A company that supplies ready-made drive axes to a large builder of packaging machines needs an AC servo motor. It turns a belt pulley or a coupling, starts and stops all day, and is splashed with oil and water. A servo drive in a cabinet feeds it, and both cables must unplug at the motor. The power plug will also serve a later version with a holding brake; this one has none.

The contract's price is reopened every year, so this is a middle-priced product whose cost must come down with volume. The customer's workshop changes bearings and position sensors, but not windings.

The maker builds small electric motors. Winding must be done by machine; assembly is bench work with presses and screwdrivers.

| Subject | Target or limit |
|---|---|
| Volume | 50,000 a year |
| Output | 750 W; 2.4 N m at 3,000 rpm; 8.4 N m peak; 6,000 rpm at most |
| Drive | three-phase, 220 V; 4.3 A continuous, 15.8 A peak |
| Position | 24 bits, absolute within one turn |
| Shaft loads | 392 N across, 5 mm from the tip; 147 N inward |
| Bearing life | 10,000 h at 3,000 rpm under both loads |
| Length behind mounting face | 120 mm at most |
| Connections, unplugged | 12 mm at most beyond the 80 mm square |
| Mass | 2.6 kg at most |
| Mounting | 80 mm square; pilot 70 h7, 3 high; four 6.6 holes on a 90 mm circle |
| Shaft | 19 h6, 35 mm out; key 6 × 6 × 25; M6 in the end |
| Surroundings | rated output at 40 °C on a 250 × 250 × 6 mm aluminium plate; storage to −20 °C |
| Protection | IP67 with plugs on |
| Electrical safety | spacing to IEC 60664-1; earth makes first and breaks last |

# The design

**What the shaft asks for**

The belt load sets the bearings. It acts 42.8 mm ahead of the front bearing's centre, and the bearings stand 71.4 mm apart. The front one carries 392 × 114.2 / 71.4 = 627 N and the rear one 235 N. The shaft's relief groove under the front bearing's rear edge is 19.41 mm across and sees 15.7 N m, so 22 MPa before notch effects. C45 is ample: even a notch factor of 4 makes 88 MPa, against over 200 in rotating bending. At peak torque the key takes 8.4 / 0.0095 = 884 N.

**How large a stator fits inside the bolt circle**

The bolts sit 45 mm from the axis and an M6 head is 10 mm wide, so the body must stay within 40 mm of the axis at its corners. I relieve each corner to 39.6 mm. A 76 mm stator then leaves 1.6 mm of wall there and 2 mm at the flats. A larger stator would take wall that the housing cannot spare.

The rotor is 44 mm across and 46.2 mm long, 70 cm³. Rated torque is then a shear of 2.4 / (2 × 70 × 10⁻⁶) = 17 kPa at its surface, and peak torque 60 kPa. That calls for neodymium magnets and a small air gap, here 0.5 mm.

**Twelve teeth, ten poles**

Eight poles on twelve teeth would lower the iron's frequency, but their winding factor is 0.866 against 0.933. At 4.3 A that costs 7% of the torque, and there is hardly any to spare. Ten poles win. Their cogging repeats every 6 degrees, so two magnet rows set 3 degrees apart largely cancel it. Both rotor packs use one sheet, its key half the skew off a pole; the rear pack is the front one turned over.

At 6,000 rpm the stator's flux alternates at 5 × 100 = 500 Hz, so its sheets are 0.35 mm M270-35A. The rotor's flux is nearly steady, and 0.5 mm M400-50A will do.

Separate teeth could hold more copper, but twelve joints would have to stay round in a thin housing. A closed ring takes 35 turns of 0.8 mm wire a tooth, laid by a 1.9 mm needle through 2.4 mm slot mouths. Before drag that just suffices, but only on stacks of 46.2 mm: 45 mm would give 8.2 N m at peak when warm, and 8.2 × 46.2 / 45 = 8.4. The voltage also limits the turns: 2.46 N m at 4.3 A, warm, means 0.572 N m/A, and at 6,000 rpm this gives 0.572 × 628 / √3 = 207 V between lines. Cold it is 217 V, just under the supply, without load.

Each phase has 17.5 m of wire, 0.60 ohm cold and 0.81 at 110 °C. Copper loss is 3 × 4.3² × 0.81 = 45 W.

**A housing closed in front**

A plain tube with two end shields would admit a larger front bearing. It would also add a casting and a sealed joint, and put that joint between pilot and stator. I cast the flange, pilot, front bearing seat and body as one. The front bearing then enters through the stator's 45 mm bore: a 6004, 42 mm outside, passes, and a 6204 at 47 mm does not.

The 6004 is enough. With a rating of about 9.4 kN it lasts (9,400 / 627)³ million turns, 18,700 h at 3,000 rpm. Behind sits a 6202, clamped in the rear shield so that the encoder's gap stays constant. It takes 147 N from the shaft and 99 N from the front bearing's wave washer. Its equivalent load is 0.56 × 235 + 1.64 × 246 = 535 N, so with a rating of about 7.65 kN it lasts 16,000 h.

**Holding the stator hot and cold**

The stator is 0.06 mm larger than its seat. At 85 °C the aluminium has outgrown the iron by about 76 × 65 × 10⁻⁵ = 0.05 mm, which nearly frees it, so retaining adhesive backs up the fit. A tighter fit would overload the corners: the mean hoop stress is already 0.06 / 76 × 71,000 = 56 MPa. I estimate 100 MPa in the thin corners and 150 at −20 °C, against a yield of 160 for A380.

**Reading the shaft in 14 mm**

An encoder with two 5 mm bearings of its own would take 10 of the 14 mm that I have in hand on length, before its coupling, and add pieces to buy. Instead a 26 mm glass disc sits on a hub in the shaft's rear end, and a reflective optical chip on a board reads it. The disc is bought centred and glued on its hub, as a loose one would have to be centred under a microscope, by the customer's workshop too. This relies on the motor's rear bearing for its gap. A dowel clocks the hub, so the commutation offset stays valid after a bearing change, provided that shield and carrier go back at their old angles. Evenly spaced screws alone would allow other angles too, and a shield put back half a turn round would reverse the torque, so the axis could run away. A second dowel therefore stands 1.8 mm out of the housing's joint face and enters a hole in the shield, and one of the carrier's three screws is set 8 degrees off its even spacing. Both fit one way only.

**Keeping water out**

The shaft seal is 20 × 26 × 4 with its sprung lip facing the machine. At 6,000 rpm it rubs at 6.3 m/s, so its track must be hardened and ground. An O-ring seals the shield, squeezed from 1.5 to 1.15 mm, and flat nitrile gaskets under the cover and both sockets get the same 23%. Metal stops set the cover's squeeze, not the screws' torque.

**Sockets, leads and earth**

The phase pins are 1.5 mm thick at a pitch of 4.6, so 3.1 mm apart, with ribs between them. Earth is a separate stud screwed into a bare boss of the housing. It stands 1.2 mm above the phases, so it connects first. Two positions stay blind for the brake.

A ring-shaped board behind the coils joins them in star. Three 0.5 mm² leads run more than half round it to the socket, which leaves slack for drawing them through the window. At 4.3 A they carry 8.6 A/mm², so their temperature needs a test. Five thin wires join the encoder socket to a keyed plug on the encoder board.

**What 50,000 a year pays for**

Housing, shield and cover are die cast in A380. The housing's die needs four side slides for the corner reliefs; its seats are turned afterwards. One progressive die stamps 6.6 million stator sheets a year. Sockets, insulators and the encoder carrier are moulded in PBT-GF30, and contacts are cold headed from brass. Bearings, magnets, seals, the code disc on its hub, screws and wire are bought.

**Building it and opening it again**

The wound and resin-dipped stator drops into the heated housing. The earth stud, the power socket and the shield's dowel follow while the rear is open. The rotor, already carrying bearings and shield, goes in from behind and takes four M4 screws. Then come the shaft seal, the hub with its disc, carrier, board and cover.

For service the encoder opens from the rear. The rotor leaves with the shield, to which nothing is wired. The stator stays in the housing for good.

**Check against the brief**

- Volume: the tooling suits it, but winding and bench hours are to be worked out. Loose discs would have to be centred under a microscope, about 200 a day, so the disc is bought on its hub.
- Rated torque and power: estimated 2.57 N m cold and 2.46 warm, which is 750 W with hardly any reserve; to be tested, once the drag of seal, bearings and iron is worked out.
- Peak torque: not shown. Calculation gives 8.8 N m cold but only 8.4 warm, which leaves nothing for drag, so the stacks must grow a little. That raises the voltage too. Torque and voltage are both to be tested, as neither has much reserve.
- Speed, voltage and current: 207 V at 6,000 rpm when warm, and 217 V cold, by calculation; to be tested. At 4.3 A resistance adds 0.60 × 4.3 × √3 = 4 V cold, which passes 220, and inductance adds more. The drive must then weaken the field: can the buyer's do so?
- Position: the chip isn't in the model yet, and the disc has no stated resolution; both must be specified for 24 bits, then tested. Resolution is not accuracy: 0.005 mm off centre, with a track some 11 mm from the axis, is about 90 arc seconds. The hub's play can add as much again.
- Shaft loads and bearing life: met in fatigue, 16,000 h at the weaker bearing against 10,000; the grease's life when hot is to be tested.
- Length: met, 106 mm of 120.
- Connections: met, 10.6 mm of 12 with shipping caps on.
- Mass: about 2.3 kg estimated; to be weighed.
- Mounting and shaft: met, with the pilot at 69.98 mm and the shaft at 18.99, except beside the pilot. The 19 h6 runs for 32 of the 35 mm; the last 3, within the pilot's height, are 20 mm across for the seal. Do the buyer's hubs stop short of them?
- Rated output at 40 °C: winding estimated at 99 to 112 °C; to be tested.
- Storage at −20 °C: little margin in the housing's corners. Another 0.01 mm of interference makes 150 × 0.10 / 0.09 = 167 MPa, past yield, so the fit must be eased, then tested. The wall there thins to 0.9 mm at the rear lead-in.
- IP67 and electrical spacing: to be tested, the spacing after its air and surface paths are worked out.
- Earth first and last: met, by 1.2 mm.
- Machine winding: met, as the 1.9 mm needle has 2.3 mm between finished coils.
- Bench assembly: missed in part. The stator also needs an oven and a resin bath. Can the maker add oven and bath, or must that work be bought in?
- Bearing service: met, as shield and encoder carrier fit one way only. The hub's 0.01 mm of play can shift the disc a little.
- Sensor service: met for the board, once its commutation offset is stored. The disc is changed together with its hub, ready-centred, and its offset is stored anew; whether the chip tolerates the hub's play is to be tested.
- Price: not costed; to be worked out, with its yearly fall, before release.

design.py (build123d, millimetres) builds the pieces and their assembly, and ends with product, the parts list, where each made piece names the folder of its shop programs. Its other words: bodies: what moves as one, the first standing still; joins: how the copies of a body hold; joints: a tree, each at 0 in the pose drawn; flexible: thin and springy; cables: drawn only; order: each copy with the way it comes from, and how far; show: about six seconds of the product at work; stands: false if it is held, hung or bolted down; mounted: what a wall, door or bench holds; part_of: the larger machine; in_place: wound, tied or threaded where it sits; carries: the load of its use; yearly: how many are made in a year; spec: the ratings, loads, sizes and flows of such a product; drives: what moves each axis; tools: tool points with their payload. Part 1 of 2:

FILE: design.py
"""AC servo motor: 750 W, 220 V, 80 mm flange, 24-bit optical encoder, oil seal, no brake.

Pieces on the motor's axis are built with x up, y to the right and z rearward from the mounting face;
angles run from the top toward the right. The sockets are built upright on their seats.
"""
import math

from build123d import *


# ---- Mounting faces: 80 mm servo flange, pilot 70 h7, shaft 19 h6, key DIN 6885 6 x 6 x 25
FRAME, FRAME_R, FRAME_BEVEL, FLANGE_T, FLANGE_BLEND = 80, 7, 0.6, 8, 0.5
BOLT_R, BOLT_D, BOLT_CHAMFER, BOLT_SEAT_D = 45, 6.6, 0.4, 10.5
PILOT_D, PILOT_H, PILOT_CHAMFER, PILOT_RELIEF = 69.98, 3, 0.7, 0.25
SHAFT_D, SHAFT_OUT = 18.99, 35
KEY_W, KEY_L, KEYWAY_W, KEYWAY_DEPTH, KEY_ANGLE = 6, 25, 5.98, 3.5, 6
END_THREAD, END_THREAD_L, END_SINK_D = 6, 20, 7.2
HALF = FRAME / 2

# ---- Housing
HOUSING_L = 88.7
LEDGE, DIAGONAL, DIAGONAL_BLEND = 25.8, 56, 3.5  # half the width of a side flat; x + y of the relief's diagonal; the radius between them
LEDGE_RUN_OUT = [(FLANGE_T, 24.9), (12, 25.35), (17, 25.7), (24, LEDGE)]
RECESS_R, RECESS_STEP_R, RECESS_FLOOR = 25, 23.5, 2.2
RIBS, RIB_W, RIB_TOP, ROOT_R = 12, 2, 0.8, 0.6
NOSE_R, NOSE_Z = 14.8, -1.5  # the hub that holds the oil seal
SEAL_D, SEAL_W, THROAT_D = 26, 4, 22
SEAL_WALL, FRONT_WALL, FRONT_HUB_R, FRONT_HUB_END, FRONT_RIBS = 4.4, 4.8, 24.3, 16, 8
FRONT_SEAT_D, STATOR_SEAT_D, MOUTH_D, MOUTH_LEAD_IN = 42.01, 76, 76.3, (77.4, 1.3)  # the lead-in is wider than the free O-ring
STATOR_RELIEF_L = 1.1  # the bore is relieved at the stator's shoulder
FORK_R, FORK_W, FORK_END, FORK_DEPTH = 34.4, 8, 14.4, 2.2  # the lug that clocks the stator
STOCK, FACE_STOCK = 0.5, 0.8  # on cast faces that are machined
SHIELD_SCREW = (35.6, 22.2)  # one of four, in a pinwheel
SHIELD_DOWEL, SHIELD_DOWEL_OUT = SHIELD_SCREW[::-1], 1.8  # it lets the shield seat one way only
SHIELD_THREAD_L = 10

# ---- Bearings (bore, outside, width, ball)
FRONT_BEARING, FRONT_BEARING_Z = (20, 42, 12, 6.35), 6.8  # 6004: it passes the stator's bore
REAR_BEARING, REAR_BEARING_Z = (15, 35, 11, 6), 78.7  # 6202
REAR_BEARING_END = REAR_BEARING_Z + REAR_BEARING[2]

# ---- Stator
SHEET, SHEETS, STACK_Z = 0.5, 92, 23.3  # the rotor's sheets; both stacks are of one length
STACK_L = 46.2  # 45 would miss the peak torque when warm
SHEET_PITCH = (STACK_L - SHEET) / (SHEETS - 1)  # a sheet and its baking varnish
STACK_END = STACK_Z + STACK_L
STATOR_SHEET, STATOR_SHEET_COUNT = 0.35, 131  # thin, low-loss sheet: the stator's flux alternates at up to 500 Hz
STATOR_SHEET_PITCH = (STACK_L - STATOR_SHEET) / (STATOR_SHEET_COUNT - 1)  # a sheet and its baking varnish
# Shrunk in 0.06 tight, with retaining adhesive that also holds it hot; the thin corners of the housing then bear 100 MPa, and 150 at -20 C
TEETH, STATOR_D, STATOR_BORE = 12, 76.06, 45
TOOTH_W, SLOT_FRONT, SLOT_BACK, SLOT_BOTTOM, SLOT_MOUTH, TOOTH_TIP, SLOT_R = 6.4, 23.7, 33.95, 34.2, 2.4, 0.9, 0.5
TOOTH_PITCH = 360 / TEETH
LINER_T, LINER_LIP, LINER_OVERHANG = 0.25, 5.15, 1.5  # it overlaps the end insulators, for creepage
WEDGE_WEB, WEDGE_WINGS, WEDGE_OVERHANG = 1, 3.5, 4
PEG_R, PEG_D, PEG_HOLE_D, PEG_TEETH = 35, 1.5, 1.7, (0, 5, 7)  # unevenly spaced, so that sheets and insulators stack one way only
INSULATOR_R, INSULATOR_H, BRIDGE_H, GUARD_H, GUARD_W = 35.9, 7.1, 2.25, 5, 8.6
TAB_R, TAB_W, TAB_H, TAB_TEETH = 33.8, 3, 3.4, (2, 6, 9)  # they key the board at the rear, and the stator in the housing in front
WIRE_D, WIRE_PITCH, WIRE_BEND = 0.8, 0.885, 1.2  # the pitch is the wire over its enamel
LAYER_PITCH = WIRE_PITCH * math.sin(math.radians(60))  # each layer lies in the grooves of the one below
# Places along the tooth, layer by layer: 35 turns. They leave a lane of 2.3 down each slot for the winding needle, which is 1.9 wide
WINDING = [range(10, -1, -1), range(0, 10), range(10, 2, -1), range(5, 10), range(9, 8, -1)]
# Over the rear end the turns cross, and the layers lie further apart. There each layer's last turn climbs to the next: (places outward, y, layers up)
CROSSING_PITCH, CLIMB = 0.98, [(0, -0.6, 0.9)]
CLIMBS = [CLIMB, [(0.65, 0, 0), (0.65, 2, 0.55)], CLIMB, CLIMB, []]
COIL_END_R, COIL_END_OUT = 34.35, 0.6  # each end stands in a groove of the insulator, and is cropped behind the board
BOARD_T = 1.6
STAR_BOARD_D, STAR_BOARD_BORE, STAR_BOARD_FLAT, STAR_BOARD_Z = 71.4, 50, 35.3, STACK_END + INSULATOR_H
COIL_HOLE_D, LEAD_HOLE_D = 1.1, 1.3
LEAD_TOOTH, LEAD_LANES, LEAD_STEP = 7, (26.7, 28.15, 29.6), 12.5  # U, V, W: their pads lie far round the board from the socket, which gives the leads their slack

# ---- Rotor
POLES, SKEW = 10, 3
CORE_R, CORE_BORE, CORE_HOLE_D, CORE_HOLE_R, RIDGE_W, RIDGE_H = 18.05, 22, 3, 14, 0.7, 0.6
MAGNET_SEAT, MAGNET_T, MAGNET_EDGE, MAGNET_ARC, MAGNET_L = CORE_R + 0.05, 3.75, 1.5, 33, STACK_L / 2
ROTOR_D = 44
CORE_KEY_W, CORE_KEY_R, CORE_KEYWAY_W, CORE_KEYWAY_R = 3, 10.2, 3.06, 10.05
BALANCE_D, BALANCE_T, BALANCE_HOLE_D, BALANCE_HOLE_R = 41, 2.28, 3, 16
FRONT_JOURNAL_D, COLLAR_D, CORE_SEAT_D, REAR_NECK_D, REAR_JOURNAL_D = 20.01, 25, 22.04, 20, 15.01  # the core's seat is knurled
COLLAR_Z, COLLAR_END = FRONT_BEARING_Z + FRONT_BEARING[2], STACK_Z - BALANCE_T
CORE_SEAT_END = STACK_END + BALANCE_T + 1.6
CLIP_GROOVE_D, CLIP_GROOVE_W, CLIP_T = 14.3, 1.3, 1  # DIN 471, 15 mm; the groove runs 0.2 further under the bearing
SHAFT_END, HUB_SEAT_D, HUB_SEAT_L, HUB_SEAT_FLOOR, HUB_THREAD_L = 92.3, 6, 5.4, 86.3, 7
HUB_PIN_R, HUB_PIN_D, HUB_PIN_L, HUB_PIN_OUT = 5, 2, 4, 1.3  # dowel ISO 2338
RELIEF_W, RELIEF_DEPTH = 1.3, 0.3

# ---- Rear shield
SHIELD_HALF, SHIELD_LEDGE, SHIELD_T = 39.5, 26.6, 3.5
SHIELD_END = HOUSING_L + SHIELD_T
SHIELD_SPIGOT_D, SHIELD_SPIGOT_Z, SHIELD_RING_R = 76.26, 82.2, 34.5  # 2.5 of plain pilot runs ahead of the O-ring
O_RING, O_GROOVE_Z, O_GROOVE_W = (74, 1.5), 85.2, 2.15
REAR_SEAT_D, REAR_HUB_R, REAR_HUB_Z, SHIELD_BORE = 35.01, 21, REAR_BEARING_Z + 0.25, 30  # the bearing stands proud, so that the retainer clamps it
BOSS_Z = 83.2
RETAINER_ANGLE = 45  # its ears lie between the coils
RETAINER_T, RETAINER_D, RETAINER_SCREW_R, RETAINER_EAR_R, RETAINER_SINK = 3.04, 42, 20.6, 3.2, 0.5

# ---- Encoder
HUB_D, HUB_FLANGE_D, HUB_SPIGOT_D, HUB_SPIGOT_L = 14, 18, 5.99, 5
DISC_D, DISC_BORE, DISC_T, DISC_Z = 26, 10, 1, 95.2
HUB_END = DISC_Z + DISC_T
CARRIER_R, CARRIER_WALL, CARRIER_H, CARRIER_SCREW_R, CARRIER_PEG_D = 17, 1.4, 6.3, 20.5, 1.2
CARRIER_PEG_R = CARRIER_R - CARRIER_WALL / 2
CARRIER_ANGLES = (0, 120, 248)  # one screw stands off the even spacing, so that the carrier fits one way only
ENCODER_BOARD_D, ENCODER_BOARD_Z = 48, SHIELD_END + CARRIER_H
ENCODER_BOARD_END = ENCODER_BOARD_Z + BOARD_T
HEADER_AT, HEADER_SIZE = (-15, -6), (5.35, 7, 3.1)  # Molex Pico-Clasp, five poles; far from the socket, so that the cover can be held aside to plug it

# ---- Flat gaskets under the cover and both sockets, squeezed by 23%
GASKET_T, GASKET_GAP, COVER_GASKET_WEB = 1.5, 1.15, 3.1
SOCKET_GASKET_WEB, RECESS_CORNER = 1.6, 3  # the sockets' gaskets fill about 80% of their recesses, and bulge inward

# ---- Encoder cover
COVER_Z, COVER_SHOULDER, COVER_EAR, COVER_END = SHIELD_END + GASKET_GAP, 101.5, 98.9, 106.2
COVER_HALF, COVER_LEDGE, COVER_WALL, DOME_R = 39.1, 27.1, 2, 27
NOTCH_X, NOTCH_Y = 30, 17.6  # round the head of each shield screw
COVER_SCREW_R, COVER_SCREW_Z, COVER_NOSE_D, COVER_NOSE_Z, COVER_THREAD_L = 33.5, 96.6, 5.4, 91.2, 5.5
SHELF_TOP, SHELF_LEFT, SHELF_RIGHT = 39.4, -25.4, 10.2

# ---- Power socket and its cap
POWER_Z = 72.3
BASE_LEFT, BASE_RIGHT, BASE_DEPTH, BASE_T = -18.2, 15.6, 18.2, 2.7
INSERTS = [(x, y) for x in (-15.7, 12.8) for y in (-6.5, 6.5)]
INSERT_TOP = 3.3
POWER_RECESS, POWER_FLOOR, POWER_BLOCK_H = (19.6, 16.2), (3.4, 4.7), 1.6
WINDOW_HALF, WINDOW_SLOT, WINDOW_LANE = 7.05, (0.6, 5.4), (1, -2.8)  # a slot for the socket's cells, and a lane through which the contacts are drawn out
# Its screws end in blind holes, in two bosses of the housing that also locate it
POWER_SCREWS, POWER_BOSS_D, POWER_BOSS_H, POWER_THREAD_L, POWER_HOLE_L, POWER_SCREW_SEAT = [(-12.5, 0), (12.5, 0)], 4, 1.8, 3.8, 4.5, 3.6
POWER_SHROUD, POWER_SHROUD_H = (18.8, 13.6), 9.4
# Each phase has a cell of its own on both sides of the floor: 3 mm of air and more of creepage to its neighbours and to earth (IEC 60664-1)
POWER_ROW, POWER_PITCH, POWER_RIB, POWER_RIB_H, BARREL_CELL = 2.7, 4.6, 0.9, 8.4, (3, 2.9)
POWER_PINS = [(POWER_PITCH * k, POWER_ROW) for k in (-1, 0, 1)]  # U, V, W
BARREL_CELLS = [(x, y + 0.35) for x, y in POWER_PINS]  # they leave the leads room to bend rearward
PIN_D, PIN_TOP, SHANK_D, SHANK_HOLE_D, BARREL_D, BARREL_BORE, BARREL_L = 1.5, 8.1, 1.7, 1.62, 2, 1.1, 2.6  # crimp contacts for 0.5 mm2
# The earth pin is screwed into a bare boss of the housing. It stands higher than the phases, so it makes first and breaks last
EARTH_AT, EARTH_BOSS_D, EARTH_BOSS_H, EARTH_THREAD_L, EARTH_HEX, EARTH_LEAD, LOCK_WASHER_T = (-POWER_PITCH / 2, -2.55), 6, 3, 4.5, (4.5, 1.2), 1.2, 0.4
POWER_CAP, POWER_CAP_EARS, POWER_CAP_H, CAP_WALL = (20.4, 15.2), (31.2, 8.2), 7.9, 1  # 0.4 tight on the shroud

# ---- Encoder socket and its cap
SIGNAL_Y, SIGNAL_Z = -13.6, 99.6
SIGNAL_BASE, SIGNAL_BASE_T, SIGNAL_SHROUD, SIGNAL_SHROUD_H = (23.6, 12), 2.1, (23, 9.6), 8.6
SIGNAL_WINDOW, SIGNAL_RECESS, SIGNAL_CELL, SIGNAL_FLOOR = (6.8, 5), (12.8, 10.4), (9.4, 7.2), 3
# Two screws hold the socket on one diagonal; on the other, two M2 inserts take the plug's screws
SIGNAL_SCREWS, SIGNAL_INSERTS, SIGNAL_THREAD_L, SIGNAL_BOSS_L = [(-9.2, 2.6), (9.2, -2.6)], [(-8, -2.2), (8, 2.2)], 4.7, 7.6
SIGNAL_PINS = [(-2, 1.1), (-1, -1.1), (0, 1.1), (1, -1.1), (2, 1.1)]  # 5 V, ground, data +, data -, screen
SIGNAL_CONTACT = (0.8, 6, 1, 1.4)
SIGNAL_CAP, SIGNAL_CAP_H, SIGNAL_CAP_WALL, SIGNAL_CAP_Z = (25.9, 12.5), 6.5, 1.67, 4  # 0.4 tight on the shroud


# ---------------------------------------------------------------- Helpers for sketches
def polar(r, angle):
    return r * math.cos(math.radians(angle)), r * math.sin(math.radians(angle))


def swung(point, angle):
    """A point (x, y) or a corner (x, y, radius), turned about the origin."""
    c, s = polar(1, angle)
    return (point[0] * c - point[1] * s, point[0] * s + point[1] * c, *point[2:])


def quartered(points):
    """The points of one quadrant, repeated in all four."""
    return [swung(p, 90 * k) for k in range(4) for p in points]


def rounded_run(points, radii, close=False):
    """Straight edges through the points, with an arc of the given radius at each corner."""
    points, corners = [Vector(p) for p in points], []
    for k, (p, r) in enumerate(zip(points, radii)):
        if not r:
            corners.append((p, None, p))
            continue
        a, b = (points[k - 1] - p).normalized(), (points[(k + 1) % len(points)] - p).normalized()
        half = math.acos(a.dot(b)) / 2
        corners.append((p + a * (r / math.tan(half)), p + (a + b).normalized() * (r / math.sin(half) - r), p + b * (r / math.tan(half))))
    edges = []
    for k, (start, middle, end) in enumerate(corners):
        if middle is not None:
            edges.append(Edge.make_three_point_arc(start, middle, end))
        if close or k + 1 < len(corners):
            edges.append(Edge.make_line(end, corners[(k + 1) % len(corners)][0]))
    return Wire(edges)


def shape(corners, plane=Plane.XY):
    """A flat face from corners (x, y) or (x, y, radius), its normal along the plane's."""
    if sum(a[0] * b[1] - a[1] * b[0] for a, b in zip(corners, [*corners[1:], corners[0]])) < 0:
        corners = corners[::-1]
    return plane * Face(rounded_run([c[:2] for c in corners], [c[2] if len(c) > 2 else 0 for c in corners], close=True))


def section(corners):
    """Half a section (radius, z), to be revolved about z."""
    return shape(corners, Plane.XZ)


def at(z):
    return Plane.XY.offset(z)


def inset(corners, by):
    """A counter-clockwise outline with each side moved inward."""
    out = []
    for before, c, after in zip([corners[-1], *corners], corners, [*corners[1:], corners[0]]):
        a, b = Vector(c[0] - before[0], c[1] - before[1]).normalized(), Vector(after[0] - c[0], after[1] - c[1]).normalized()
        shift = Vector(-a.Y - b.Y, a.X + b.X) * (by / (1 + a.dot(b)))
        out.append((c[0] + shift.X, c[1] + shift.Y, *[max(r - math.copysign(1, a.cross(b).Z) * by, min(r, 0.5)) for r in c[2:]]))
    return out


def drafted(corners, z0, z1, angle=1):
    """The two sections of a prism that narrows from z0 to z1."""
    return [shape(corners, at(z0)), shape(inset(corners, abs(z1 - z0) * math.tan(math.radians(angle))), at(z1))]


def oblong(size, r, x=0, y=0):
    return [(x + i * size[0] / 2, y + j * size[1] / 2, r) for i, j in ((1, -1), (1, 1), (-1, 1), (-1, -1))]


def tap_hole(d, pitch, length, mouth, way):
    """Half section of a blind tapped hole: countersink, thread, the drill's run-on and its point."""
    core, drilled = (d - pitch) / 2, length + 2 * pitch
    return [(r, mouth + way * z) for r, z in ((0, 0), (d / 2 + 0.2, 0), (d / 2, 0.2), (d / 2, length), (core, length), (core, drilled), (0, drilled + core * math.tan(math.radians(20))))]


BOLTS = [polar(BOLT_R, 45 + 90 * k) for k in range(4)]
SHIELD_SCREWS = quartered([SHIELD_SCREW])
COVER_SCREWS = [polar(COVER_SCREW_R, 45 + 90 * k) for k in range(4)]
RETAINER_SCREWS = [polar(RETAINER_SCREW_R, RETAINER_ANGLE + 120 * k) for k in range(3)]
CARRIER_SCREWS = [polar(CARRIER_SCREW_R, angle) for angle in CARRIER_ANGLES]
CARRIER_PEGS = [polar(CARRIER_PEG_R, 90), polar(CARRIER_PEG_R, 270)]
STATOR_PEGS = [polar(PEG_R, TOOTH_PITCH * k) for k in PEG_TEETH]
LEAD_ANGLES = [TOOTH_PITCH * LEAD_TOOTH + LEAD_STEP * k for k in (-1, 0, 1)]
LEAD_PADS = [polar(r, angle) for r, angle in zip(LEAD_LANES, LEAD_ANGLES)]
POWER_SEAT = Plane(origin=(HALF, 0, POWER_Z), x_dir=(0, 1, 0), z_dir=(1, 0, 0))
SIGNAL_SEAT = Plane(origin=(SHELF_TOP, SIGNAL_Y, SIGNAL_Z), x_dir=(0, 1, 0), z_dir=(1, 0, 0))
BOTTOM_UP = (Align.CENTER, Align.CENTER, Align.MIN)
TOP_DOWN = (Align.CENTER, Align.CENTER, Align.MAX)


# ---------------------------------------------------------------- Housing
def corner_relief(ledge):
    """What is missing from one corner of the body; its walls have draft for the side slides."""
    root = ledge + 0.2
    side = [(HALF + 1, ledge - 7), (HALF - 0.2, ledge - 0.2, 1), (DIAGONAL - root, root, DIAGONAL_BLEND)]
    return [*side, *[(y, x, *r) for x, y, *r in side[::-1]], (HALF + 1, HALF + 1)]


# The room inside, as cast: bearing hub, the trough round it, the stator's shoulder and the long bore
HOUSING_ROOM = [(0, SEAL_WALL), (16.6, SEAL_WALL, 0.5), (17.2, FRONT_WALL + 0.4), (FRONT_SEAT_D / 2 - 0.8, FRONT_WALL + 0.4, 0.8), (FRONT_SEAT_D / 2 - 0.3, FRONT_HUB_END), (FRONT_HUB_R, FRONT_HUB_END, 0.8),
                (FRONT_HUB_R + 1.8, 2.6, 1.5), (36.3, 2.6, 1.5), (36.9, STACK_Z + 0.4), (37.15, STACK_Z + 0.4), (37.9, HOUSING_L + STOCK), (0, HOUSING_L + STOCK)]


POWER_WINDOW = [(x, y, 1.5) for x, y in ((WINDOW_HALF, WINDOW_LANE[1]), (WINDOW_HALF, WINDOW_SLOT[1]), (-WINDOW_HALF, WINDOW_SLOT[1]), (-WINDOW_HALF, WINDOW_SLOT[0]),
                                         (WINDOW_LANE[0], WINDOW_SLOT[0]), WINDOW_LANE)]


def housing_casting():
    with BuildPart() as casting:
        # Square bar with a bevelled front edge
        with BuildSketch(at(FRAME_BEVEL)) as square:
            RectangleRounded(FRAME, FRAME, FRAME_R)
        extrude(amount=HOUSING_L + STOCK - FRAME_BEVEL)
        extrude(square.sketch, amount=-FRAME_BEVEL - FACE_STOCK, taper=45)
        # Corner reliefs; the back of the flange leans, so that the slides come free
        back = Plane(origin=(*polar(50, 45), FLANGE_T + 0.1), x_dir=(1, 0, -0.02), z_dir=(0.02, 0.02, 1))
        with BuildPart(mode=Mode.PRIVATE) as ear:
            extrude(square.sketch, amount=2 * FLANGE_T)
            split(bisect_by=back, keep=Keep.BOTTOM)
            fillet(ear.faces().sort_by(Axis.Z)[-1].edges(), FLANGE_BLEND)
        with BuildPart(mode=Mode.PRIVATE) as relief:
            loft([shape(corner_relief(ledge), at(z)) for z, ledge in [(FLANGE_T - 1, LEDGE_RUN_OUT[0][1] - 0.1), *LEDGE_RUN_OUT[1:], (HOUSING_L + 1, LEDGE)]], ruled=True)
            add(ear.part, mode=Mode.SUBTRACT)
        with PolarLocations(0, 4):
            add(relief.part, mode=Mode.SUBTRACT)
        # Pilot, with the ribbed recess and the seal's hub
        revolve(section([(0, -PILOT_H), (PILOT_D / 2 + 0.3, -PILOT_H), (PILOT_D / 2 + 0.5, 0), (0, 0)]), Axis.Z)
        revolve(section([(0, -PILOT_H), (RECESS_R + 0.7, -PILOT_H), (RECESS_R, -2.3), (RECESS_STEP_R, -2.2), (RECESS_STEP_R - 0.35, RECESS_FLOOR, 0.8),
                         (NOSE_R + 0.3, RECESS_FLOOR, 0.8), (NOSE_R, NOSE_Z, 0.4), (SEAL_D / 2 - 0.3, NOSE_Z), (SEAL_D / 2 - 0.6, NOSE_Z + SEAL_W - 0.4),
                         (THROAT_D / 2 - 0.3, NOSE_Z + SEAL_W - 0.4), (THROAT_D / 2 - 0.5, SEAL_WALL), (0, SEAL_WALL)]), Axis.Z, mode=Mode.SUBTRACT)
        with BuildSketch(at(RECESS_FLOOR + 0.3)):
            with PolarLocations((NOSE_R + RECESS_STEP_R) / 2, RIBS):
                Rectangle(RECESS_STEP_R - NOSE_R + 1.6, RIB_W + 0.2)
        extrude(amount=RIB_TOP - RECESS_FLOOR - 0.3, taper=5)
        fillet(casting.edges(Select.NEW), ROOT_R)
        # The room for stator and bearing, and ribs from the hub to the wall
        revolve(section(HOUSING_ROOM), Axis.Z, mode=Mode.SUBTRACT)
        with BuildSketch(at(2)):
            with PolarLocations(30.7, FRONT_RIBS, 180 / FRONT_RIBS):
                Rectangle(15, 3)
        extrude(amount=11, taper=2)
        fillet(casting.edges(Select.NEW), ROOT_R)
        # A forked lug at the bottom takes a tab of the stator, and so clocks it
        loft(drafted(oblong((4, FORK_W), 0.8, -FORK_R - 1.6), 2, FORK_END, 2), ruled=True)
        loft(drafted(oblong((3.2, TAB_W + 0.3), 0.5, -FORK_R - 0.4), FORK_END, FORK_END - FORK_DEPTH, 4), ruled=True, mode=Mode.SUBTRACT)
        # Window for the leads, and the bosses for the socket and the earth pin
        with Locations(POWER_SEAT), Locations(EARTH_AT):
            Cone(EARTH_BOSS_D / 2 + 0.08, EARTH_BOSS_D / 2, EARTH_BOSS_H + 0.3, align=BOTTOM_UP)
        with Locations(POWER_SEAT), Locations(*POWER_SCREWS):
            Cone(POWER_BOSS_D / 2 + 0.05, POWER_BOSS_D / 2, POWER_BOSS_H, align=BOTTOM_UP)
        loft([POWER_SEAT * s for s in drafted(POWER_WINDOW, 0, -3.9, 3)], mode=Mode.SUBTRACT)
        # Cored leads for the bolt holes and the shield screws
        with Locations(at(-FACE_STOCK)), Locations(*BOLTS):
            Cone(2.95, 2.55, FLANGE_T - 1, align=BOTTOM_UP, mode=Mode.SUBTRACT)
        with Locations(at(HOUSING_L + STOCK)), Locations(*SHIELD_SCREWS):
            Cone(1.25, 1.55, 7, align=TOP_DOWN, mode=Mode.SUBTRACT)
    return casting.part


# Turned faces (radius, z), each in the order of the cut
PILOT_PROFILE = [(PILOT_D / 2 - PILOT_CHAMFER, -PILOT_H), (PILOT_D / 2, PILOT_CHAMFER - PILOT_H), (PILOT_D / 2, -1.3), (PILOT_D / 2 - PILOT_RELIEF, -0.7), (PILOT_D / 2 - PILOT_RELIEF, 0, 0.4), (56, 0)]
SEAL_PROFILE = [(SEAL_D / 2 + 0.3, NOSE_Z), (SEAL_D / 2, NOSE_Z + 0.5), (SEAL_D / 2, NOSE_Z + SEAL_W), (THROAT_D / 2, NOSE_Z + SEAL_W), (THROAT_D / 2, FRONT_WALL + 1)]
STATOR_PROFILE = [(MOUTH_LEAD_IN[0] / 2, HOUSING_L), (MOUTH_D / 2, HOUSING_L - MOUTH_LEAD_IN[1]), (MOUTH_D / 2, STACK_END + 1.5), (STATOR_SEAT_D / 2, STACK_END + 0.5),
                  (STATOR_SEAT_D / 2, STACK_Z + STATOR_RELIEF_L), (STATOR_SEAT_D / 2 + 0.25, STACK_Z + 0.5), (STATOR_SEAT_D / 2 + 0.25, STACK_Z, 0.4), (36, STACK_Z)]
FRONT_SEAT_PROFILE = [(FRONT_SEAT_D / 2 + 0.4, FRONT_HUB_END), (FRONT_SEAT_D / 2, FRONT_HUB_END - 0.6), (FRONT_SEAT_D / 2, FRONT_WALL), (16.2, FRONT_WALL)]


def make_housing():
    with BuildPart() as housing:
        add(housing_casting())
        revolve(section([*PILOT_PROFILE, (56, -PILOT_H)]), Axis.Z, mode=Mode.SUBTRACT)
        for bore in (SEAL_PROFILE, STATOR_PROFILE, FRONT_SEAT_PROFILE):
            revolve(section([*bore, (0, bore[-1][1]), (0, bore[0][1])]), Axis.Z, mode=Mode.SUBTRACT)
        split(bisect_by=at(HOUSING_L), keep=Keep.BOTTOM)
        # Bolt holes, chamfered in front and spot-faced behind
        bolt_hole = Solid.revolve(section([(0, 0), (BOLT_D / 2 + BOLT_CHAMFER, 0), (BOLT_D / 2, BOLT_CHAMFER), (BOLT_D / 2, FLANGE_T), (BOLT_SEAT_D / 2, FLANGE_T),
                                           (BOLT_SEAT_D / 2, FLANGE_T + 1), (0, FLANGE_T + 1)]), 360, Axis.Z)
        with Locations(*BOLTS):
            add(bolt_hole, mode=Mode.SUBTRACT)
        with Locations(*SHIELD_SCREWS):
            add(Solid.revolve(section(tap_hole(4, 0.7, SHIELD_THREAD_L, HOUSING_L, -1)), 360, Axis.Z), mode=Mode.SUBTRACT)
        with Locations((*SHIELD_DOWEL, HOUSING_L)):
            Cylinder(HUB_PIN_D / 2 - 0.005, HUB_PIN_L - SHIELD_DOWEL_OUT + 0.3, align=TOP_DOWN, mode=Mode.SUBTRACT)
        with Locations(POWER_SEAT.offset(POWER_BOSS_H)), Locations(*POWER_SCREWS):
            Cylinder(1, POWER_THREAD_L, align=TOP_DOWN, mode=Mode.SUBTRACT)
            Cylinder(0.8, POWER_HOLE_L, align=TOP_DOWN, mode=Mode.SUBTRACT)
        # The earth boss is faced bright and tapped M3, inside the gasket
        with Locations(POWER_SEAT.offset(EARTH_BOSS_H)), Locations(EARTH_AT):
            Cylinder(EARTH_BOSS_D / 2 + 0.25, 1, align=BOTTOM_UP, mode=Mode.SUBTRACT)
            CounterSinkHole(1.5, 1.7, EARTH_BOSS_H + 3, counter_sink_angle=90)
    return housing.part


# ---------------------------------------------------------------- Rear shield
SHIELD_OUTLINE = quartered([(SHIELD_HALF, SHIELD_LEDGE, 1.5), (DIAGONAL - LEDGE, SHIELD_LEDGE, 1.2), (SHIELD_LEDGE, DIAGONAL - LEDGE, 1.2), (SHIELD_LEDGE, SHIELD_HALF, 1.5)])


def shield_casting():
    with BuildPart() as casting:
        loft(drafted(SHIELD_OUTLINE, HOUSING_L - STOCK, SHIELD_END + STOCK, 3), ruled=True)
        # Spigot ring and bearing hub
        revolve(section([(SHIELD_RING_R - 0.45, HOUSING_L), (SHIELD_RING_R, SHIELD_SPIGOT_Z, 0.8), (SHIELD_SPIGOT_D / 2 + 0.3, SHIELD_SPIGOT_Z), (SHIELD_SPIGOT_D / 2 + 0.5, HOUSING_L)]), Axis.Z)
        fillet(casting.edges(Select.NEW).sort_by(SortBy.RADIUS)[0], ROOT_R)
        revolve(section([(0, HOUSING_L), (0, REAR_HUB_Z - STOCK), (REAR_HUB_R, REAR_HUB_Z - STOCK), (REAR_HUB_R + 0.5, HOUSING_L)]), Axis.Z)
        fillet(casting.edges(Select.NEW), ROOT_R)
        # Bosses for the retainer, the carrier and the cover, and ribs to the ring
        with Locations(at(HOUSING_L)), Locations(*RETAINER_SCREWS):
            Cone(3.2, 3.7, HOUSING_L - REAR_HUB_Z + STOCK, align=TOP_DOWN)
        fillet(casting.edges(Select.NEW), ROOT_R)
        with Locations(at(HOUSING_L)), Locations(*CARRIER_SCREWS):
            Cone(2.8, 3.1, HOUSING_L - BOSS_Z, align=TOP_DOWN)
        fillet(casting.edges(Select.NEW), ROOT_R)
        with Locations(at(HOUSING_L)), Locations(*COVER_SCREWS):
            Cone(3.1, 3.45, HOUSING_L - BOSS_Z, align=TOP_DOWN)
        with BuildSketch(at(HOUSING_L)):
            for angle in (*CARRIER_ANGLES, *[RETAINER_ANGLE + 120 * k for k in range(3)]):
                with PolarLocations(28, 1, angle):
                    Rectangle(15.5, 2.6)
        extrude(amount=-3, taper=4)
        fillet(casting.edges(Select.NEW), ROOT_R)
        # Cored bearing seat and shaft bore
        revolve(section([(0, REAR_HUB_Z - STOCK), (REAR_SEAT_D / 2 - 0.25, REAR_HUB_Z - STOCK), (REAR_SEAT_D / 2 - 0.8, REAR_BEARING_END - 0.4, 0.8),
                         (SHIELD_BORE / 2 - 0.3, REAR_BEARING_END - 0.4), (SHIELD_BORE / 2 - 0.6, SHIELD_END + STOCK), (0, SHIELD_END + STOCK)]), Axis.Z, mode=Mode.SUBTRACT)
    return casting.part


SPIGOT_PROFILE = [(SHIELD_SPIGOT_D / 2 - 0.4, SHIELD_SPIGOT_Z), (SHIELD_SPIGOT_D / 2, SHIELD_SPIGOT_Z + 0.5), (SHIELD_SPIGOT_D / 2, HOUSING_L), (49, HOUSING_L)]
REAR_SEAT_PROFILE = [(REAR_SEAT_D / 2 + 0.4, REAR_HUB_Z), (REAR_SEAT_D / 2, REAR_HUB_Z + 0.6), (REAR_SEAT_D / 2, REAR_BEARING_END), (SHIELD_BORE / 2, REAR_BEARING_END), (SHIELD_BORE / 2, SHIELD_END + 1)]
CARRIER_THREAD_L = 5.4


def make_rear_shield():
    with BuildPart() as shield:
        add(shield_casting())
        split(bisect_by=at(REAR_HUB_Z))
        split(bisect_by=at(SHIELD_END), keep=Keep.BOTTOM)
        revolve(section([*SPIGOT_PROFILE, (49, SHIELD_SPIGOT_Z)]), Axis.Z, mode=Mode.SUBTRACT)
        revolve(section(oblong((4, O_GROOVE_W), 0, O_RING[0] / 2 + 2, O_GROOVE_Z + O_GROOVE_W / 2)), Axis.Z, mode=Mode.SUBTRACT)
        revolve(section([*REAR_SEAT_PROFILE, (0, SHIELD_END + 1), (0, REAR_HUB_Z)]), Axis.Z, mode=Mode.SUBTRACT)
        with Locations(at(SHIELD_END)):
            with Locations(*SHIELD_SCREWS):
                Hole(4.3 / 2)
            with Locations(*RETAINER_SCREWS):
                CounterBoreHole(3.4 / 2, 3, RETAINER_SINK)
            with Locations(*COVER_SCREWS):
                Cylinder(COVER_NOSE_D / 2 + 0.05, SHIELD_END - COVER_NOSE_Z, align=TOP_DOWN, mode=Mode.SUBTRACT)
        with Locations(*COVER_SCREWS):
            add(Solid.revolve(section(tap_hole(3, 0.5, COVER_THREAD_L, COVER_NOSE_Z, -1)), 360, Axis.Z), mode=Mode.SUBTRACT)
        with Locations(*CARRIER_SCREWS):
            add(Solid.revolve(section(tap_hole(2.5, 0.45, CARRIER_THREAD_L, SHIELD_END, -1)), 360, Axis.Z), mode=Mode.SUBTRACT)
        # A blind hole for the housing's dowel, loose enough to leave the centring to the spigot
        with Locations((*SHIELD_DOWEL, HOUSING_L)):
            Cylinder(HUB_PIN_D / 2 + 0.3, SHIELD_DOWEL_OUT + 0.4, align=BOTTOM_UP, mode=Mode.SUBTRACT)
    return shield.part


def make_bearing_retainer():
    with BuildPart() as retainer:
        with BuildSketch() as plate:
            Circle(RETAINER_D / 2)
            with Locations(*RETAINER_SCREWS):
                Circle(RETAINER_EAR_R)
            fillet([v for v in plate.vertices() if any(abs(math.dist((v.X, v.Y), s) - RETAINER_EAR_R) < 0.01 for s in RETAINER_SCREWS) and abs(math.hypot(v.X, v.Y) - RETAINER_D / 2) < 0.01], 2)
            Circle(SHIELD_BORE / 2, mode=Mode.SUBTRACT)
            with Locations(*RETAINER_SCREWS):
                Circle(1.5, mode=Mode.SUBTRACT)
        extrude(amount=RETAINER_T)
    return retainer.part


# ---------------------------------------------------------------- Stator
def slot_side(wall, radius):
    """Flank and back of half a slot that lies along x, so far clear of the iron. Its bottom is cut flat, to keep the yoke thick."""
    flank, back, (c, s) = TOOTH_W / 2 + wall, SLOT_BACK - wall, polar(1, TOOTH_PITCH / 2)
    return [swung(p, -TOOTH_PITCH / 2) for p in ((SLOT_FRONT + wall, flank, radius), (back, flank, radius), (back, (SLOT_BOTTOM - wall - back * c) / s, radius))]


def mirrored(half):
    """An outline's half on one side of the x axis, and its mirror image."""
    return [*half, *[(x, -y, *r) for x, y, *r in half[::-1]]]


SLOT = mirrored([(STATOR_BORE / 2 - 1, -SLOT_MOUTH / 2), (STATOR_BORE / 2 + TOOTH_TIP, -SLOT_MOUTH / 2, 0.3), *slot_side(0, SLOT_R)])


def make_stator_lamination():  # a closed ring, needle wound through its slot mouths
    with BuildPart() as lamination:
        with BuildSketch():
            Circle(STATOR_D / 2)
            Circle(STATOR_BORE / 2, mode=Mode.SUBTRACT)
            with PolarLocations(0, TEETH, TOOTH_PITCH / 2):
                add(shape(SLOT), mode=Mode.SUBTRACT)
            with Locations(*STATOR_PEGS):
                Circle(PEG_HOLE_D / 2, mode=Mode.SUBTRACT)
        extrude(amount=STATOR_SHEET)
    return lamination.part


def liner_face(wall):
    return mirrored([swung((SLOT_FRONT + wall, LINER_LIP), -TOOTH_PITCH / 2), *slot_side(wall, SLOT_R - wall)])


LINER_L = STACK_L + 2 * LINER_OVERHANG


def make_slot_liner():
    with BuildPart() as liner:
        extrude(shape([*liner_face(0), *liner_face(LINER_T)[::-1]]), amount=LINER_L)
    return liner.part


WEDGE_L, WEDGE_PARTING = STACK_L + 2 * WEDGE_OVERHANG, STATOR_BORE / 2 + TOOTH_TIP + 0.2


def make_slot_wedge():  # its head hooks under the tooth tips and shuts the slot, and its web parts the two coils
    nose, wing, root = SLOT_MOUTH / 2 - 0.1, WEDGE_WINGS / 2, WEDGE_PARTING + 0.55
    half = [(STATOR_BORE / 2 + 0.3, nose - 0.05), (WEDGE_PARTING - 0.1, nose), (WEDGE_PARTING, wing), (root - 0.2, wing - 0.02), (root, nose - 0.1), (root, WEDGE_WEB / 2), (SLOT_BOTTOM - LINER_T, WEDGE_WEB / 2 - 0.1)]
    with BuildPart() as wedge:
        extrude(shape(mirrored(half)), amount=WEDGE_L)
        # Its ends lean back from the head, for draft and as a lead-in
        for z, way in ((0, 1), (WEDGE_L, -1)):
            extrude(shape([(root, z), (SLOT_BOTTOM, z), (SLOT_BOTTOM, z + way * 0.8)], Plane.XZ), amount=WEDGE_WEB, both=True, mode=Mode.SUBTRACT)
    return wedge.part


def coil_corner(place, layer, side, rear, rise=0):
    """A corner of a turn, and its radius."""
    z = STACK_L + BRIDGE_H + WIRE_PITCH / 2 + CROSSING_PITCH * (layer + rise) if rear else -BRIDGE_H - WIRE_PITCH * (layer + 0.5)
    x = SLOT_FRONT + LINER_T + WIRE_PITCH * (place + 0.5 + layer % 2 / 2)
    return (x, side * (TOOTH_W / 2 + LINER_T + WIRE_PITCH / 2 + LAYER_PITCH * layer), z), WIRE_BEND + LAYER_PITCH * layer


def coil_end(corner):
    """From the slot outward into the insulator's groove, and up through the board."""
    (x, y, _), _ = corner
    groove, low = polar(COIL_END_R, math.degrees(math.atan2(y, x))), STACK_L + LINER_OVERHANG + 0.3
    return [((x, y, low), WIRE_BEND), ((*groove, low + 1.5), WIRE_BEND), ((*groove, STACK_L + INSULATOR_H + BOARD_T + COIL_END_OUT), 0)]


def coil_run():
    """The wire from its first end to its last: corners and their radii."""
    run = []
    for layer, (places, climb) in enumerate(zip(WINDING, CLIMBS)):
        run += [coil_corner(place, layer, side, rear) for place in places for side, rear in ((1, True), (1, False), (-1, False), (-1, True))]
        for outward, y, rise in climb:
            (x, _, z), _ = coil_corner(places[-1] + outward, layer, 0, True, rise)
            run.append(((x, y, z), WIRE_BEND))
    return [*coil_end(run[0])[::-1], *run[1:-1], *coil_end(run[-1])]


COIL_LEADS = [coil_run()[k][0][:2] for k in (0, -1)]


def make_coil():  # enamelled wire from the spool, wound on the tooth
    points, radii = zip(*coil_run())
    path = rounded_run(points, radii)
    with BuildPart() as coil:
        with BuildSketch(Plane(origin=points[0], z_dir=(0, 0, -1))):
            Circle(WIRE_D / 2)
        sweep(path=path)
    return coil.part


def insulator_inside(wall):
    """The inner face of the insulator's outer wall, flat behind each coil."""
    return [swung(c, TOOTH_PITCH * (k + 0.5)) for k in range(TEETH) for c in mirrored(slot_side(wall, 1)[-1:])]


LINER_REBATE = LINER_OVERHANG + 0.1


def make_end_insulator():  # it follows the iron's outline and lies behind the liners' ends
    half_width, guard_t = TOOTH_W / 2 - 0.05, 1.1
    guard_at = SLOT_FRONT - 0.05 - guard_t / 2
    with BuildPart() as insulator:
        # Outer wall, with a rebate for the liners
        Cone(INSULATOR_R, INSULATOR_R - 0.1, INSULATOR_H, align=BOTTOM_UP)
        loft(drafted(insulator_inside(0.12), INSULATOR_H, 0, 0.8), ruled=True, mode=Mode.SUBTRACT)
        extrude(shape(insulator_inside(-0.05)), amount=LINER_REBATE, mode=Mode.SUBTRACT)
        # Grooves that grip each coil's two ends upright, under their holes in the board
        for x, y in COIL_LEADS:
            with BuildSketch(at(INSULATOR_H)):
                with PolarLocations(COIL_END_R - 1, TEETH, math.degrees(math.atan2(y, x))):
                    SlotCenterToCenter(2, WIRE_D + 0.04)
            extrude(amount=LINER_REBATE - INSULATOR_H, mode=Mode.SUBTRACT)
        # Over each tooth a round-edged bridge, and a guard that keeps the wire out of the bore
        with BuildPart(mode=Mode.PRIVATE) as finger:
            bridge = [(-half_width, 0), (half_width, 0), (half_width, BRIDGE_H, 0.5), (-half_width, BRIDGE_H, 0.5)]
            extrude(shape(bridge, Plane.YZ.offset(guard_at)), amount=SLOT_BACK + 0.6 - guard_at)
            loft(drafted(oblong((guard_t, GUARD_W), 0.4, guard_at), 0, GUARD_H, 0.6), ruled=True)
        with PolarLocations(0, TEETH):
            add(finger.part)
        with Locations(*STATOR_PEGS):
            Cone(PEG_D / 2 - 0.05, PEG_D / 2, 2.4, align=TOP_DOWN)
        # Tapered tabs; they enter the board before the wire ends do
        depth = INSULATOR_R - 0.2 - TAB_R - 0.05
        for tooth in TAB_TEETH:
            tab = [swung(c, TOOTH_PITCH * tooth) for c in oblong((depth, TAB_W), 0.55, TAB_R + 0.05 + depth / 2)]
            loft(drafted(tab, INSULATOR_H, INSULATOR_H + TAB_H, 2), ruled=True)
    return insulator.part


def make_connection_board():  # three notches take the insulator's tabs, and the leads pass over the flat
    with BuildPart() as board:
        with BuildSketch():
            Circle(STAR_BOARD_D / 2)
            with Locations((STAR_BOARD_FLAT, 0)):
                Rectangle(2, 20, align=(Align.MIN, Align.CENTER), mode=Mode.SUBTRACT)
            for tooth in TAB_TEETH:
                with PolarLocations(TAB_R + 2, 1, TOOTH_PITCH * tooth):
                    RectangleRounded(4, TAB_W + 0.1, 0.6, mode=Mode.SUBTRACT)
            Circle(STAR_BOARD_BORE / 2, mode=Mode.SUBTRACT)
            with Locations(*[swung(lead, TOOTH_PITCH * k) for k in range(TEETH) for lead in COIL_LEADS]):
                Circle(COIL_HOLE_D / 2, mode=Mode.SUBTRACT)
            with Locations(*LEAD_PADS):
                Circle(LEAD_HOLE_D / 2, mode=Mode.SUBTRACT)
        extrude(amount=BOARD_T)
    return board.part


# ---------------------------------------------------------------- Rotor
# The shaft's steps from front to rear: diameter, from, to
SHAFT_STEPS = [(SHAFT_D, -SHAFT_OUT, -PILOT_H), (FRONT_JOURNAL_D, -PILOT_H, COLLAR_Z), (COLLAR_D, COLLAR_Z, COLLAR_END), (CORE_SEAT_D, COLLAR_END, CORE_SEAT_END),
               (REAR_NECK_D, CORE_SEAT_END, REAR_BEARING_Z), (REAR_JOURNAL_D, REAR_BEARING_Z, SHAFT_END)]
SHAFT_CHAMFERS = [0.6, (FRONT_JOURNAL_D - SHAFT_D) / 2, 0.3, 0.5, 0.4, 0.4]
# Grooves (root diameter, from, width): grinding reliefs at the shoulders, and the circlip's
SHAFT_GROOVES = [(FRONT_JOURNAL_D - 2 * RELIEF_DEPTH, COLLAR_Z - RELIEF_W, RELIEF_W), (CORE_SEAT_D - 2 * RELIEF_DEPTH, COLLAR_END, 0.8),
                 (REAR_JOURNAL_D - 2 * RELIEF_DEPTH, REAR_BEARING_Z, RELIEF_W), (CLIP_GROOVE_D, REAR_BEARING_END + CLIP_T + 0.05 - CLIP_GROOVE_W, CLIP_GROOVE_W)]
CORE_KEYWAY_Z, HUB_PIN_HOLE_L, HUB_SEAT_DRILL = STACK_Z - 0.1, 3.6, 5.8
HUB_SEAT_POINT = HUB_SEAT_FLOOR - HUB_SEAT_DRILL / 2 * math.tan(math.radians(20))


def shaft_outline():
    """Each step has a lead-in on the side from which its piece is pushed on."""
    outline = []
    for (d, z0, z1), c in zip(SHAFT_STEPS, SHAFT_CHAMFERS):
        outline += [(d / 2 - c, z0), (d / 2, z0 + c)] if z0 <= COLLAR_Z else [(d / 2, z0)]
        outline += [(d / 2, z1 - c), (d / 2 - c, z1)] if z1 >= COLLAR_END else [(d / 2, z1)]
    return [p for p, after in zip(outline, [*outline[1:], (0, 0)]) if math.dist(p, after) > 0.001]


def make_shaft():
    with BuildPart() as shaft:
        revolve(section([(0, -SHAFT_OUT), *shaft_outline(), (0, SHAFT_END)]), Axis.Z)
        for root, z, width in SHAFT_GROOVES:
            revolve(section(oblong((2, width), 0, root / 2 + 1, z + width / 2)), Axis.Z, mode=Mode.SUBTRACT)
        with BuildSketch(Plane.YZ.offset(SHAFT_D / 2 - KEYWAY_DEPTH)):
            with Locations((0, -SHAFT_OUT)):
                SlotOverall(2 * KEY_L, KEYWAY_W, rotation=90)
        extrude(amount=KEYWAY_DEPTH + 1, mode=Mode.SUBTRACT)
        revolve(section(tap_hole(END_THREAD, 1, END_THREAD_L, -SHAFT_OUT, 1)), Axis.Z, mode=Mode.SUBTRACT)
        revolve(section([(0, -SHAFT_OUT), (END_SINK_D / 2, -SHAFT_OUT), (0, END_SINK_D / 2 - SHAFT_OUT)]), Axis.Z, mode=Mode.SUBTRACT)
        # A shallow keyway clocks the two packs of the core
        with BuildSketch(Plane.YZ.offset(CORE_KEYWAY_R)):
            with Locations((0, CORE_SEAT_END)):
                SlotCenterToCenter(2 * (CORE_SEAT_END - CORE_KEYWAY_Z), CORE_KEYWAY_W, rotation=90)
        extrude(amount=3, mode=Mode.SUBTRACT)
        # The encoder hub's seat, ground with the journals, the thread below it, and the hole for its dowel
        seat = [(HUB_SEAT_D / 2 + 0.3, SHAFT_END), (HUB_SEAT_D / 2, SHAFT_END - 0.3), (HUB_SEAT_D / 2, SHAFT_END - HUB_SEAT_L), (HUB_SEAT_DRILL / 2, SHAFT_END - HUB_SEAT_L), (HUB_SEAT_DRILL / 2, HUB_SEAT_FLOOR)]
        revolve(section([(0, SHAFT_END), *seat, (0, HUB_SEAT_POINT)]), Axis.Z, mode=Mode.SUBTRACT)
        revolve(section(tap_hole(3, 0.5, HUB_THREAD_L, HUB_SEAT_FLOOR, -1)), Axis.Z, mode=Mode.SUBTRACT)
        with Locations((-HUB_PIN_R, 0, SHAFT_END)):
            Hole(HUB_PIN_D / 2 - 0.005, HUB_PIN_HOLE_L)
    return shaft.part


def make_rotor_lamination():
    # Ridges place the magnets, and holes lower the inertia. The key stands half the skew off a pole, so the rear pack is the front one turned over
    with BuildPart() as lamination:
        with BuildSketch():
            Circle(CORE_R)
            with PolarLocations(CORE_R, POLES, 180 / POLES - SKEW / 2):
                RectangleRounded(2 * RIDGE_H, RIDGE_W, 0.25)
            with PolarLocations(CORE_HOLE_R, POLES, -SKEW / 2):
                Circle(CORE_HOLE_D / 2, mode=Mode.SUBTRACT)
            Circle(CORE_BORE / 2, mode=Mode.SUBTRACT)
            with Locations((CORE_KEY_R, 0)):
                RectangleRounded(1.6, CORE_KEY_W, 0.25, align=(Align.MIN, Align.CENTER))
        extrude(amount=SHEET)
    return lamination.part


def make_balance_ring():  # its holes take the balancing putty
    with BuildPart() as ring:
        with BuildSketch():
            Circle(BALANCE_D / 2)
            Circle(CORE_BORE / 2, mode=Mode.SUBTRACT)
            with PolarLocations(BALANCE_HOLE_R, POLES):
                Circle(BALANCE_HOLE_D / 2, mode=Mode.SUBTRACT)
        extrude(amount=BALANCE_T)
    return ring.part


def make_magnet():  # crowned, for a sine-shaped field
    seat, edge = MAGNET_SEAT, MAGNET_SEAT + MAGNET_EDGE
    with BuildPart() as magnet:
        with BuildSketch():
            with BuildLine():
                ThreePointArc(polar(seat, -MAGNET_ARC / 2), (seat, 0), polar(seat, MAGNET_ARC / 2))
                ThreePointArc(polar(edge, -MAGNET_ARC / 2), (seat + MAGNET_T, 0), polar(edge, MAGNET_ARC / 2))
                for side in (-1, 1):
                    Line(polar(seat, side * MAGNET_ARC / 2), polar(edge, side * MAGNET_ARC / 2))
            make_face()
        extrude(amount=MAGNET_L - 0.1)
    return magnet.part


# ---------------------------------------------------------------- Encoder
HUB_TIP = SHAFT_END - HUB_SPIGOT_L
HUB_PROFILE = [(HUB_SPIGOT_D / 2 - 0.3, HUB_TIP), (HUB_SPIGOT_D / 2, HUB_TIP + 0.3), (HUB_SPIGOT_D / 2, SHAFT_END), (HUB_D / 2, SHAFT_END), (HUB_D / 2, DISC_Z - 1.1), (HUB_FLANGE_D / 2, DISC_Z - 1.1),
               (HUB_FLANGE_D / 2, DISC_Z), (DISC_BORE / 2 - 0.03, DISC_Z), (DISC_BORE / 2 - 0.03, HUB_END - 0.3), (DISC_BORE / 2 - 0.33, HUB_END)]


def make_encoder_hub():  # a spigot centres it in the shaft, and a dowel clocks it
    with BuildPart() as hub:
        revolve(section([*HUB_PROFILE, (3.4 / 2, HUB_END), (3.4 / 2, HUB_TIP)]), Axis.Z)
        with Locations((-HUB_PIN_R, 0, SHAFT_END)):
            Cylinder(HUB_PIN_D / 2 + 0.025, HUB_PIN_OUT + 0.3, align=BOTTOM_UP, mode=Mode.SUBTRACT)
    return hub.part


def make_encoder_carrier():  # a dust ring with a spigot for the shield's bore, and posts for the board
    inner, spigot = CARRIER_R - CARRIER_WALL, SHIELD_BORE / 2 - 0.06
    with BuildPart() as carrier:
        revolve(section([(spigot - 1.25, -1.5), (spigot - 0.3, -1.5), (spigot, -1.1), (spigot, 0), (CARRIER_R + 0.1, 0), (CARRIER_R, CARRIER_H), (inner, CARRIER_H),
                         (inner - 0.08, CARRIER_WALL, 0.5), (spigot - 1.2, CARRIER_WALL)]), Axis.Z)
        with BuildSketch():
            for angle in CARRIER_ANGLES:
                with PolarLocations(CARRIER_R + 0.5, 1, angle):
                    Rectangle(2.4, 1.6)
        extrude(amount=CARRIER_H - 0.5, taper=1)
        with Locations(*CARRIER_SCREWS):
            Cone(2.95, 2.85, CARRIER_H, align=BOTTOM_UP)
            Cone(1.45, 1.38, CARRIER_H, align=BOTTOM_UP, mode=Mode.SUBTRACT)
        with Locations(at(CARRIER_H)), Locations(*CARRIER_PEGS):
            Cone(CARRIER_PEG_D / 2, CARRIER_PEG_D / 2 - 0.05, 1.4, align=BOTTOM_UP)
    return carrier.part


def make_encoder_board():
    with BuildPart() as board:
        with BuildSketch():
            Circle(ENCODER_BOARD_D / 2)
            with Locations(*CARRIER_SCREWS):
                Circle(2.7 / 2, mode=Mode.SUBTRACT)
            with Locations(*CARRIER_PEGS):
                Circle(CARRIER_PEG_D / 2 + 0.05, mode=Mode.SUBTRACT)
        extrude(amount=BOARD_T)
    return board.part

# ---------------------------------------------------------------- Encoder cover
COVER_OUTLINE = quartered([(COVER_HALF, NOTCH_Y, 1.5), (NOTCH_X + 3, NOTCH_Y, 1.5), (NOTCH_X, NOTCH_Y + 3, 1.5), (NOTCH_X, COVER_LEDGE, 2),
                           (COVER_LEDGE, NOTCH_X, 1.2), (COVER_LEDGE, COVER_HALF, 2)])
DOME_SIDE, NECK_HALF = DOME_R * math.tan(math.radians(22.5)), SIGNAL_WINDOW[0] / 2 + COVER_WALL + 1
# An octagon over the board, with a neck up to the socket for the harness
DOME_OUTLINE = [(DOME_R, DOME_SIDE, 4), (DOME_SIDE, DOME_R, 4), (-DOME_SIDE, DOME_R, 4), (-DOME_R, DOME_SIDE, 4), (-DOME_R, -DOME_SIDE, 4), (-DOME_SIDE, -DOME_R, 4), (DOME_SIDE, -DOME_R, 4),
                (DOME_R + DOME_SIDE + SIGNAL_Y - NECK_HALF, SIGNAL_Y - NECK_HALF, 2), (COVER_HALF - 0.3, SIGNAL_Y - NECK_HALF, 0.6), (COVER_HALF - 0.3, SIGNAL_Y + NECK_HALF, 0.6), (DOME_R, SIGNAL_Y + NECK_HALF, 1)]


def ear_slope(wall):
    """Section of what is taken off the shoulder toward one side flat."""
    fall = (COVER_SHOULDER - COVER_EAR) / (COVER_HALF - NOTCH_X)
    return shape([(NOTCH_X - 1, COVER_SHOULDER - wall + fall), (HALF, COVER_EAR - wall - fall), (HALF, COVER_END)], Plane.XZ)


def cover_body(wall):
    """The cover's outside (wall 0), or the room in it, whose corners are rounded for the die."""
    outline = lambda corners: [(x, y, max(r, 1) if wall else r) for x, y, r in inset(corners, wall)]
    with BuildPart() as body:
        loft(drafted(outline(COVER_OUTLINE), COVER_Z, COVER_SHOULDER - wall), ruled=True)
        if wall:
            fillet(body.edges().group_by(Axis.Z)[-1], ROOT_R)
        for angle in (90, 180, 270):
            extrude(ear_slope(wall).rotate(Axis.Z, angle), amount=HALF, both=True, mode=Mode.SUBTRACT)
        loft(drafted(outline(DOME_OUTLINE), COVER_SHOULDER - wall - 1, COVER_END - wall), ruled=True)
        top = body.edges().group_by(Axis.Z)[-1]
        if wall:
            fillet(top, ROOT_R)
        else:
            chamfer(top, 0.4)
    return body.part


def cover_casting():
    with BuildPart() as cover:
        add(cover_body(0))
        add(cover_body(COVER_WALL), mode=Mode.SUBTRACT)
        # The shelf that carries the socket: its top is flat, its other faces have draft
        shelf = lambda lean: [(SHELF_TOP, SHELF_LEFT + lean), (SHELF_TOP, SHELF_RIGHT - lean, 1), (SHELF_TOP - 1.9 + lean, SHELF_RIGHT - lean), (SHELF_TOP - 1.9 + lean, SHELF_LEFT + lean)]
        loft([shape(shelf(0), at(COVER_Z)), shape(shelf(0.25), at(COVER_END))], ruled=True)
        # Bosses for the socket's screws
        for y, z in SIGNAL_SCREWS:
            boss = oblong((SIGNAL_BOSS_L - 0.9, 4.8), 1, SHELF_TOP - 0.45 - SIGNAL_BOSS_L / 2, SIGNAL_Y + y)
            loft(drafted(boss, COVER_SHOULDER - 1, SIGNAL_Z + z + math.copysign(2.4, z), 2), ruled=True)
        # Screw wells; their noses locate the cover in the shield and set the gasket's squeeze
        near = COVER_SCREWS[0][0] - 4.85
        lug = [(near, near, 4.7), (NOTCH_X - 0.4, near), (NOTCH_X - 1, COVER_LEDGE - 0.5), (COVER_LEDGE - 1, NOTCH_X), (near, NOTCH_X, 4.7)]
        with PolarLocations(0, 4):
            add(Solid.make_loft([s.outer_wire() for s in drafted(lug, COVER_SHOULDER - 1, COVER_Z, 2)], ruled=True))
        nose = [(0, COVER_NOSE_Z), (COVER_NOSE_D / 2 - 0.3, COVER_NOSE_Z), (COVER_NOSE_D / 2, COVER_NOSE_Z + 0.3), (COVER_NOSE_D / 2, COVER_Z), (0, COVER_Z)]
        well = [(0, COVER_NOSE_Z), (1.62, COVER_NOSE_Z), (1.8, COVER_SCREW_Z), (3.05, COVER_SCREW_Z), (3.25, COVER_SHOULDER), (0, COVER_SHOULDER)]
        with Locations(*COVER_SCREWS):
            add(Solid.revolve(section(nose), 360, Axis.Z))
            add(Solid.revolve(section(well), 360, Axis.Z), mode=Mode.SUBTRACT)
        add(cover_window(), mode=Mode.SUBTRACT)
    return cover.part


def cover_window():
    """The harness window in the shelf, which a slide forms."""
    with BuildPart() as window:
        loft([SIGNAL_SEAT * s for s in drafted(oblong(SIGNAL_WINDOW, 1), 0, -2.7, 2)], ruled=True)
    return window.part


def make_encoder_cover():  # die cast: its rim keeps the gasket squeezed between the screws
    with BuildPart() as cover:
        add(cover_casting())
        with Locations(SIGNAL_SEAT), Locations(*SIGNAL_SCREWS):
            add(Solid.revolve(section(tap_hole(2, 0.4, SIGNAL_THREAD_L, 0, -1)), 360, Axis.Z), mode=Mode.SUBTRACT)
    return cover.part


def make_cover_gasket():
    with BuildPart() as gasket:
        with BuildSketch(mode=Mode.PRIVATE) as opening:
            add(shape(inset(COVER_OUTLINE, COVER_GASKET_WEB)))
            with Locations(*COVER_SCREWS):
                Circle(COVER_NOSE_D / 2 + 0.1 + COVER_GASKET_WEB, mode=Mode.SUBTRACT)
        with BuildSketch():
            add(shape(COVER_OUTLINE))
            add(opening.sketch, mode=Mode.SUBTRACT)
            with Locations(*COVER_SCREWS):
                Circle(COVER_NOSE_D / 2 + 0.1, mode=Mode.SUBTRACT)
        extrude(amount=GASKET_T)
    return gasket.part


# ---------------------------------------------------------------- Sockets, contacts and caps
def grown(size, by):
    return size[0] + 2 * by, size[1] + 2 * by
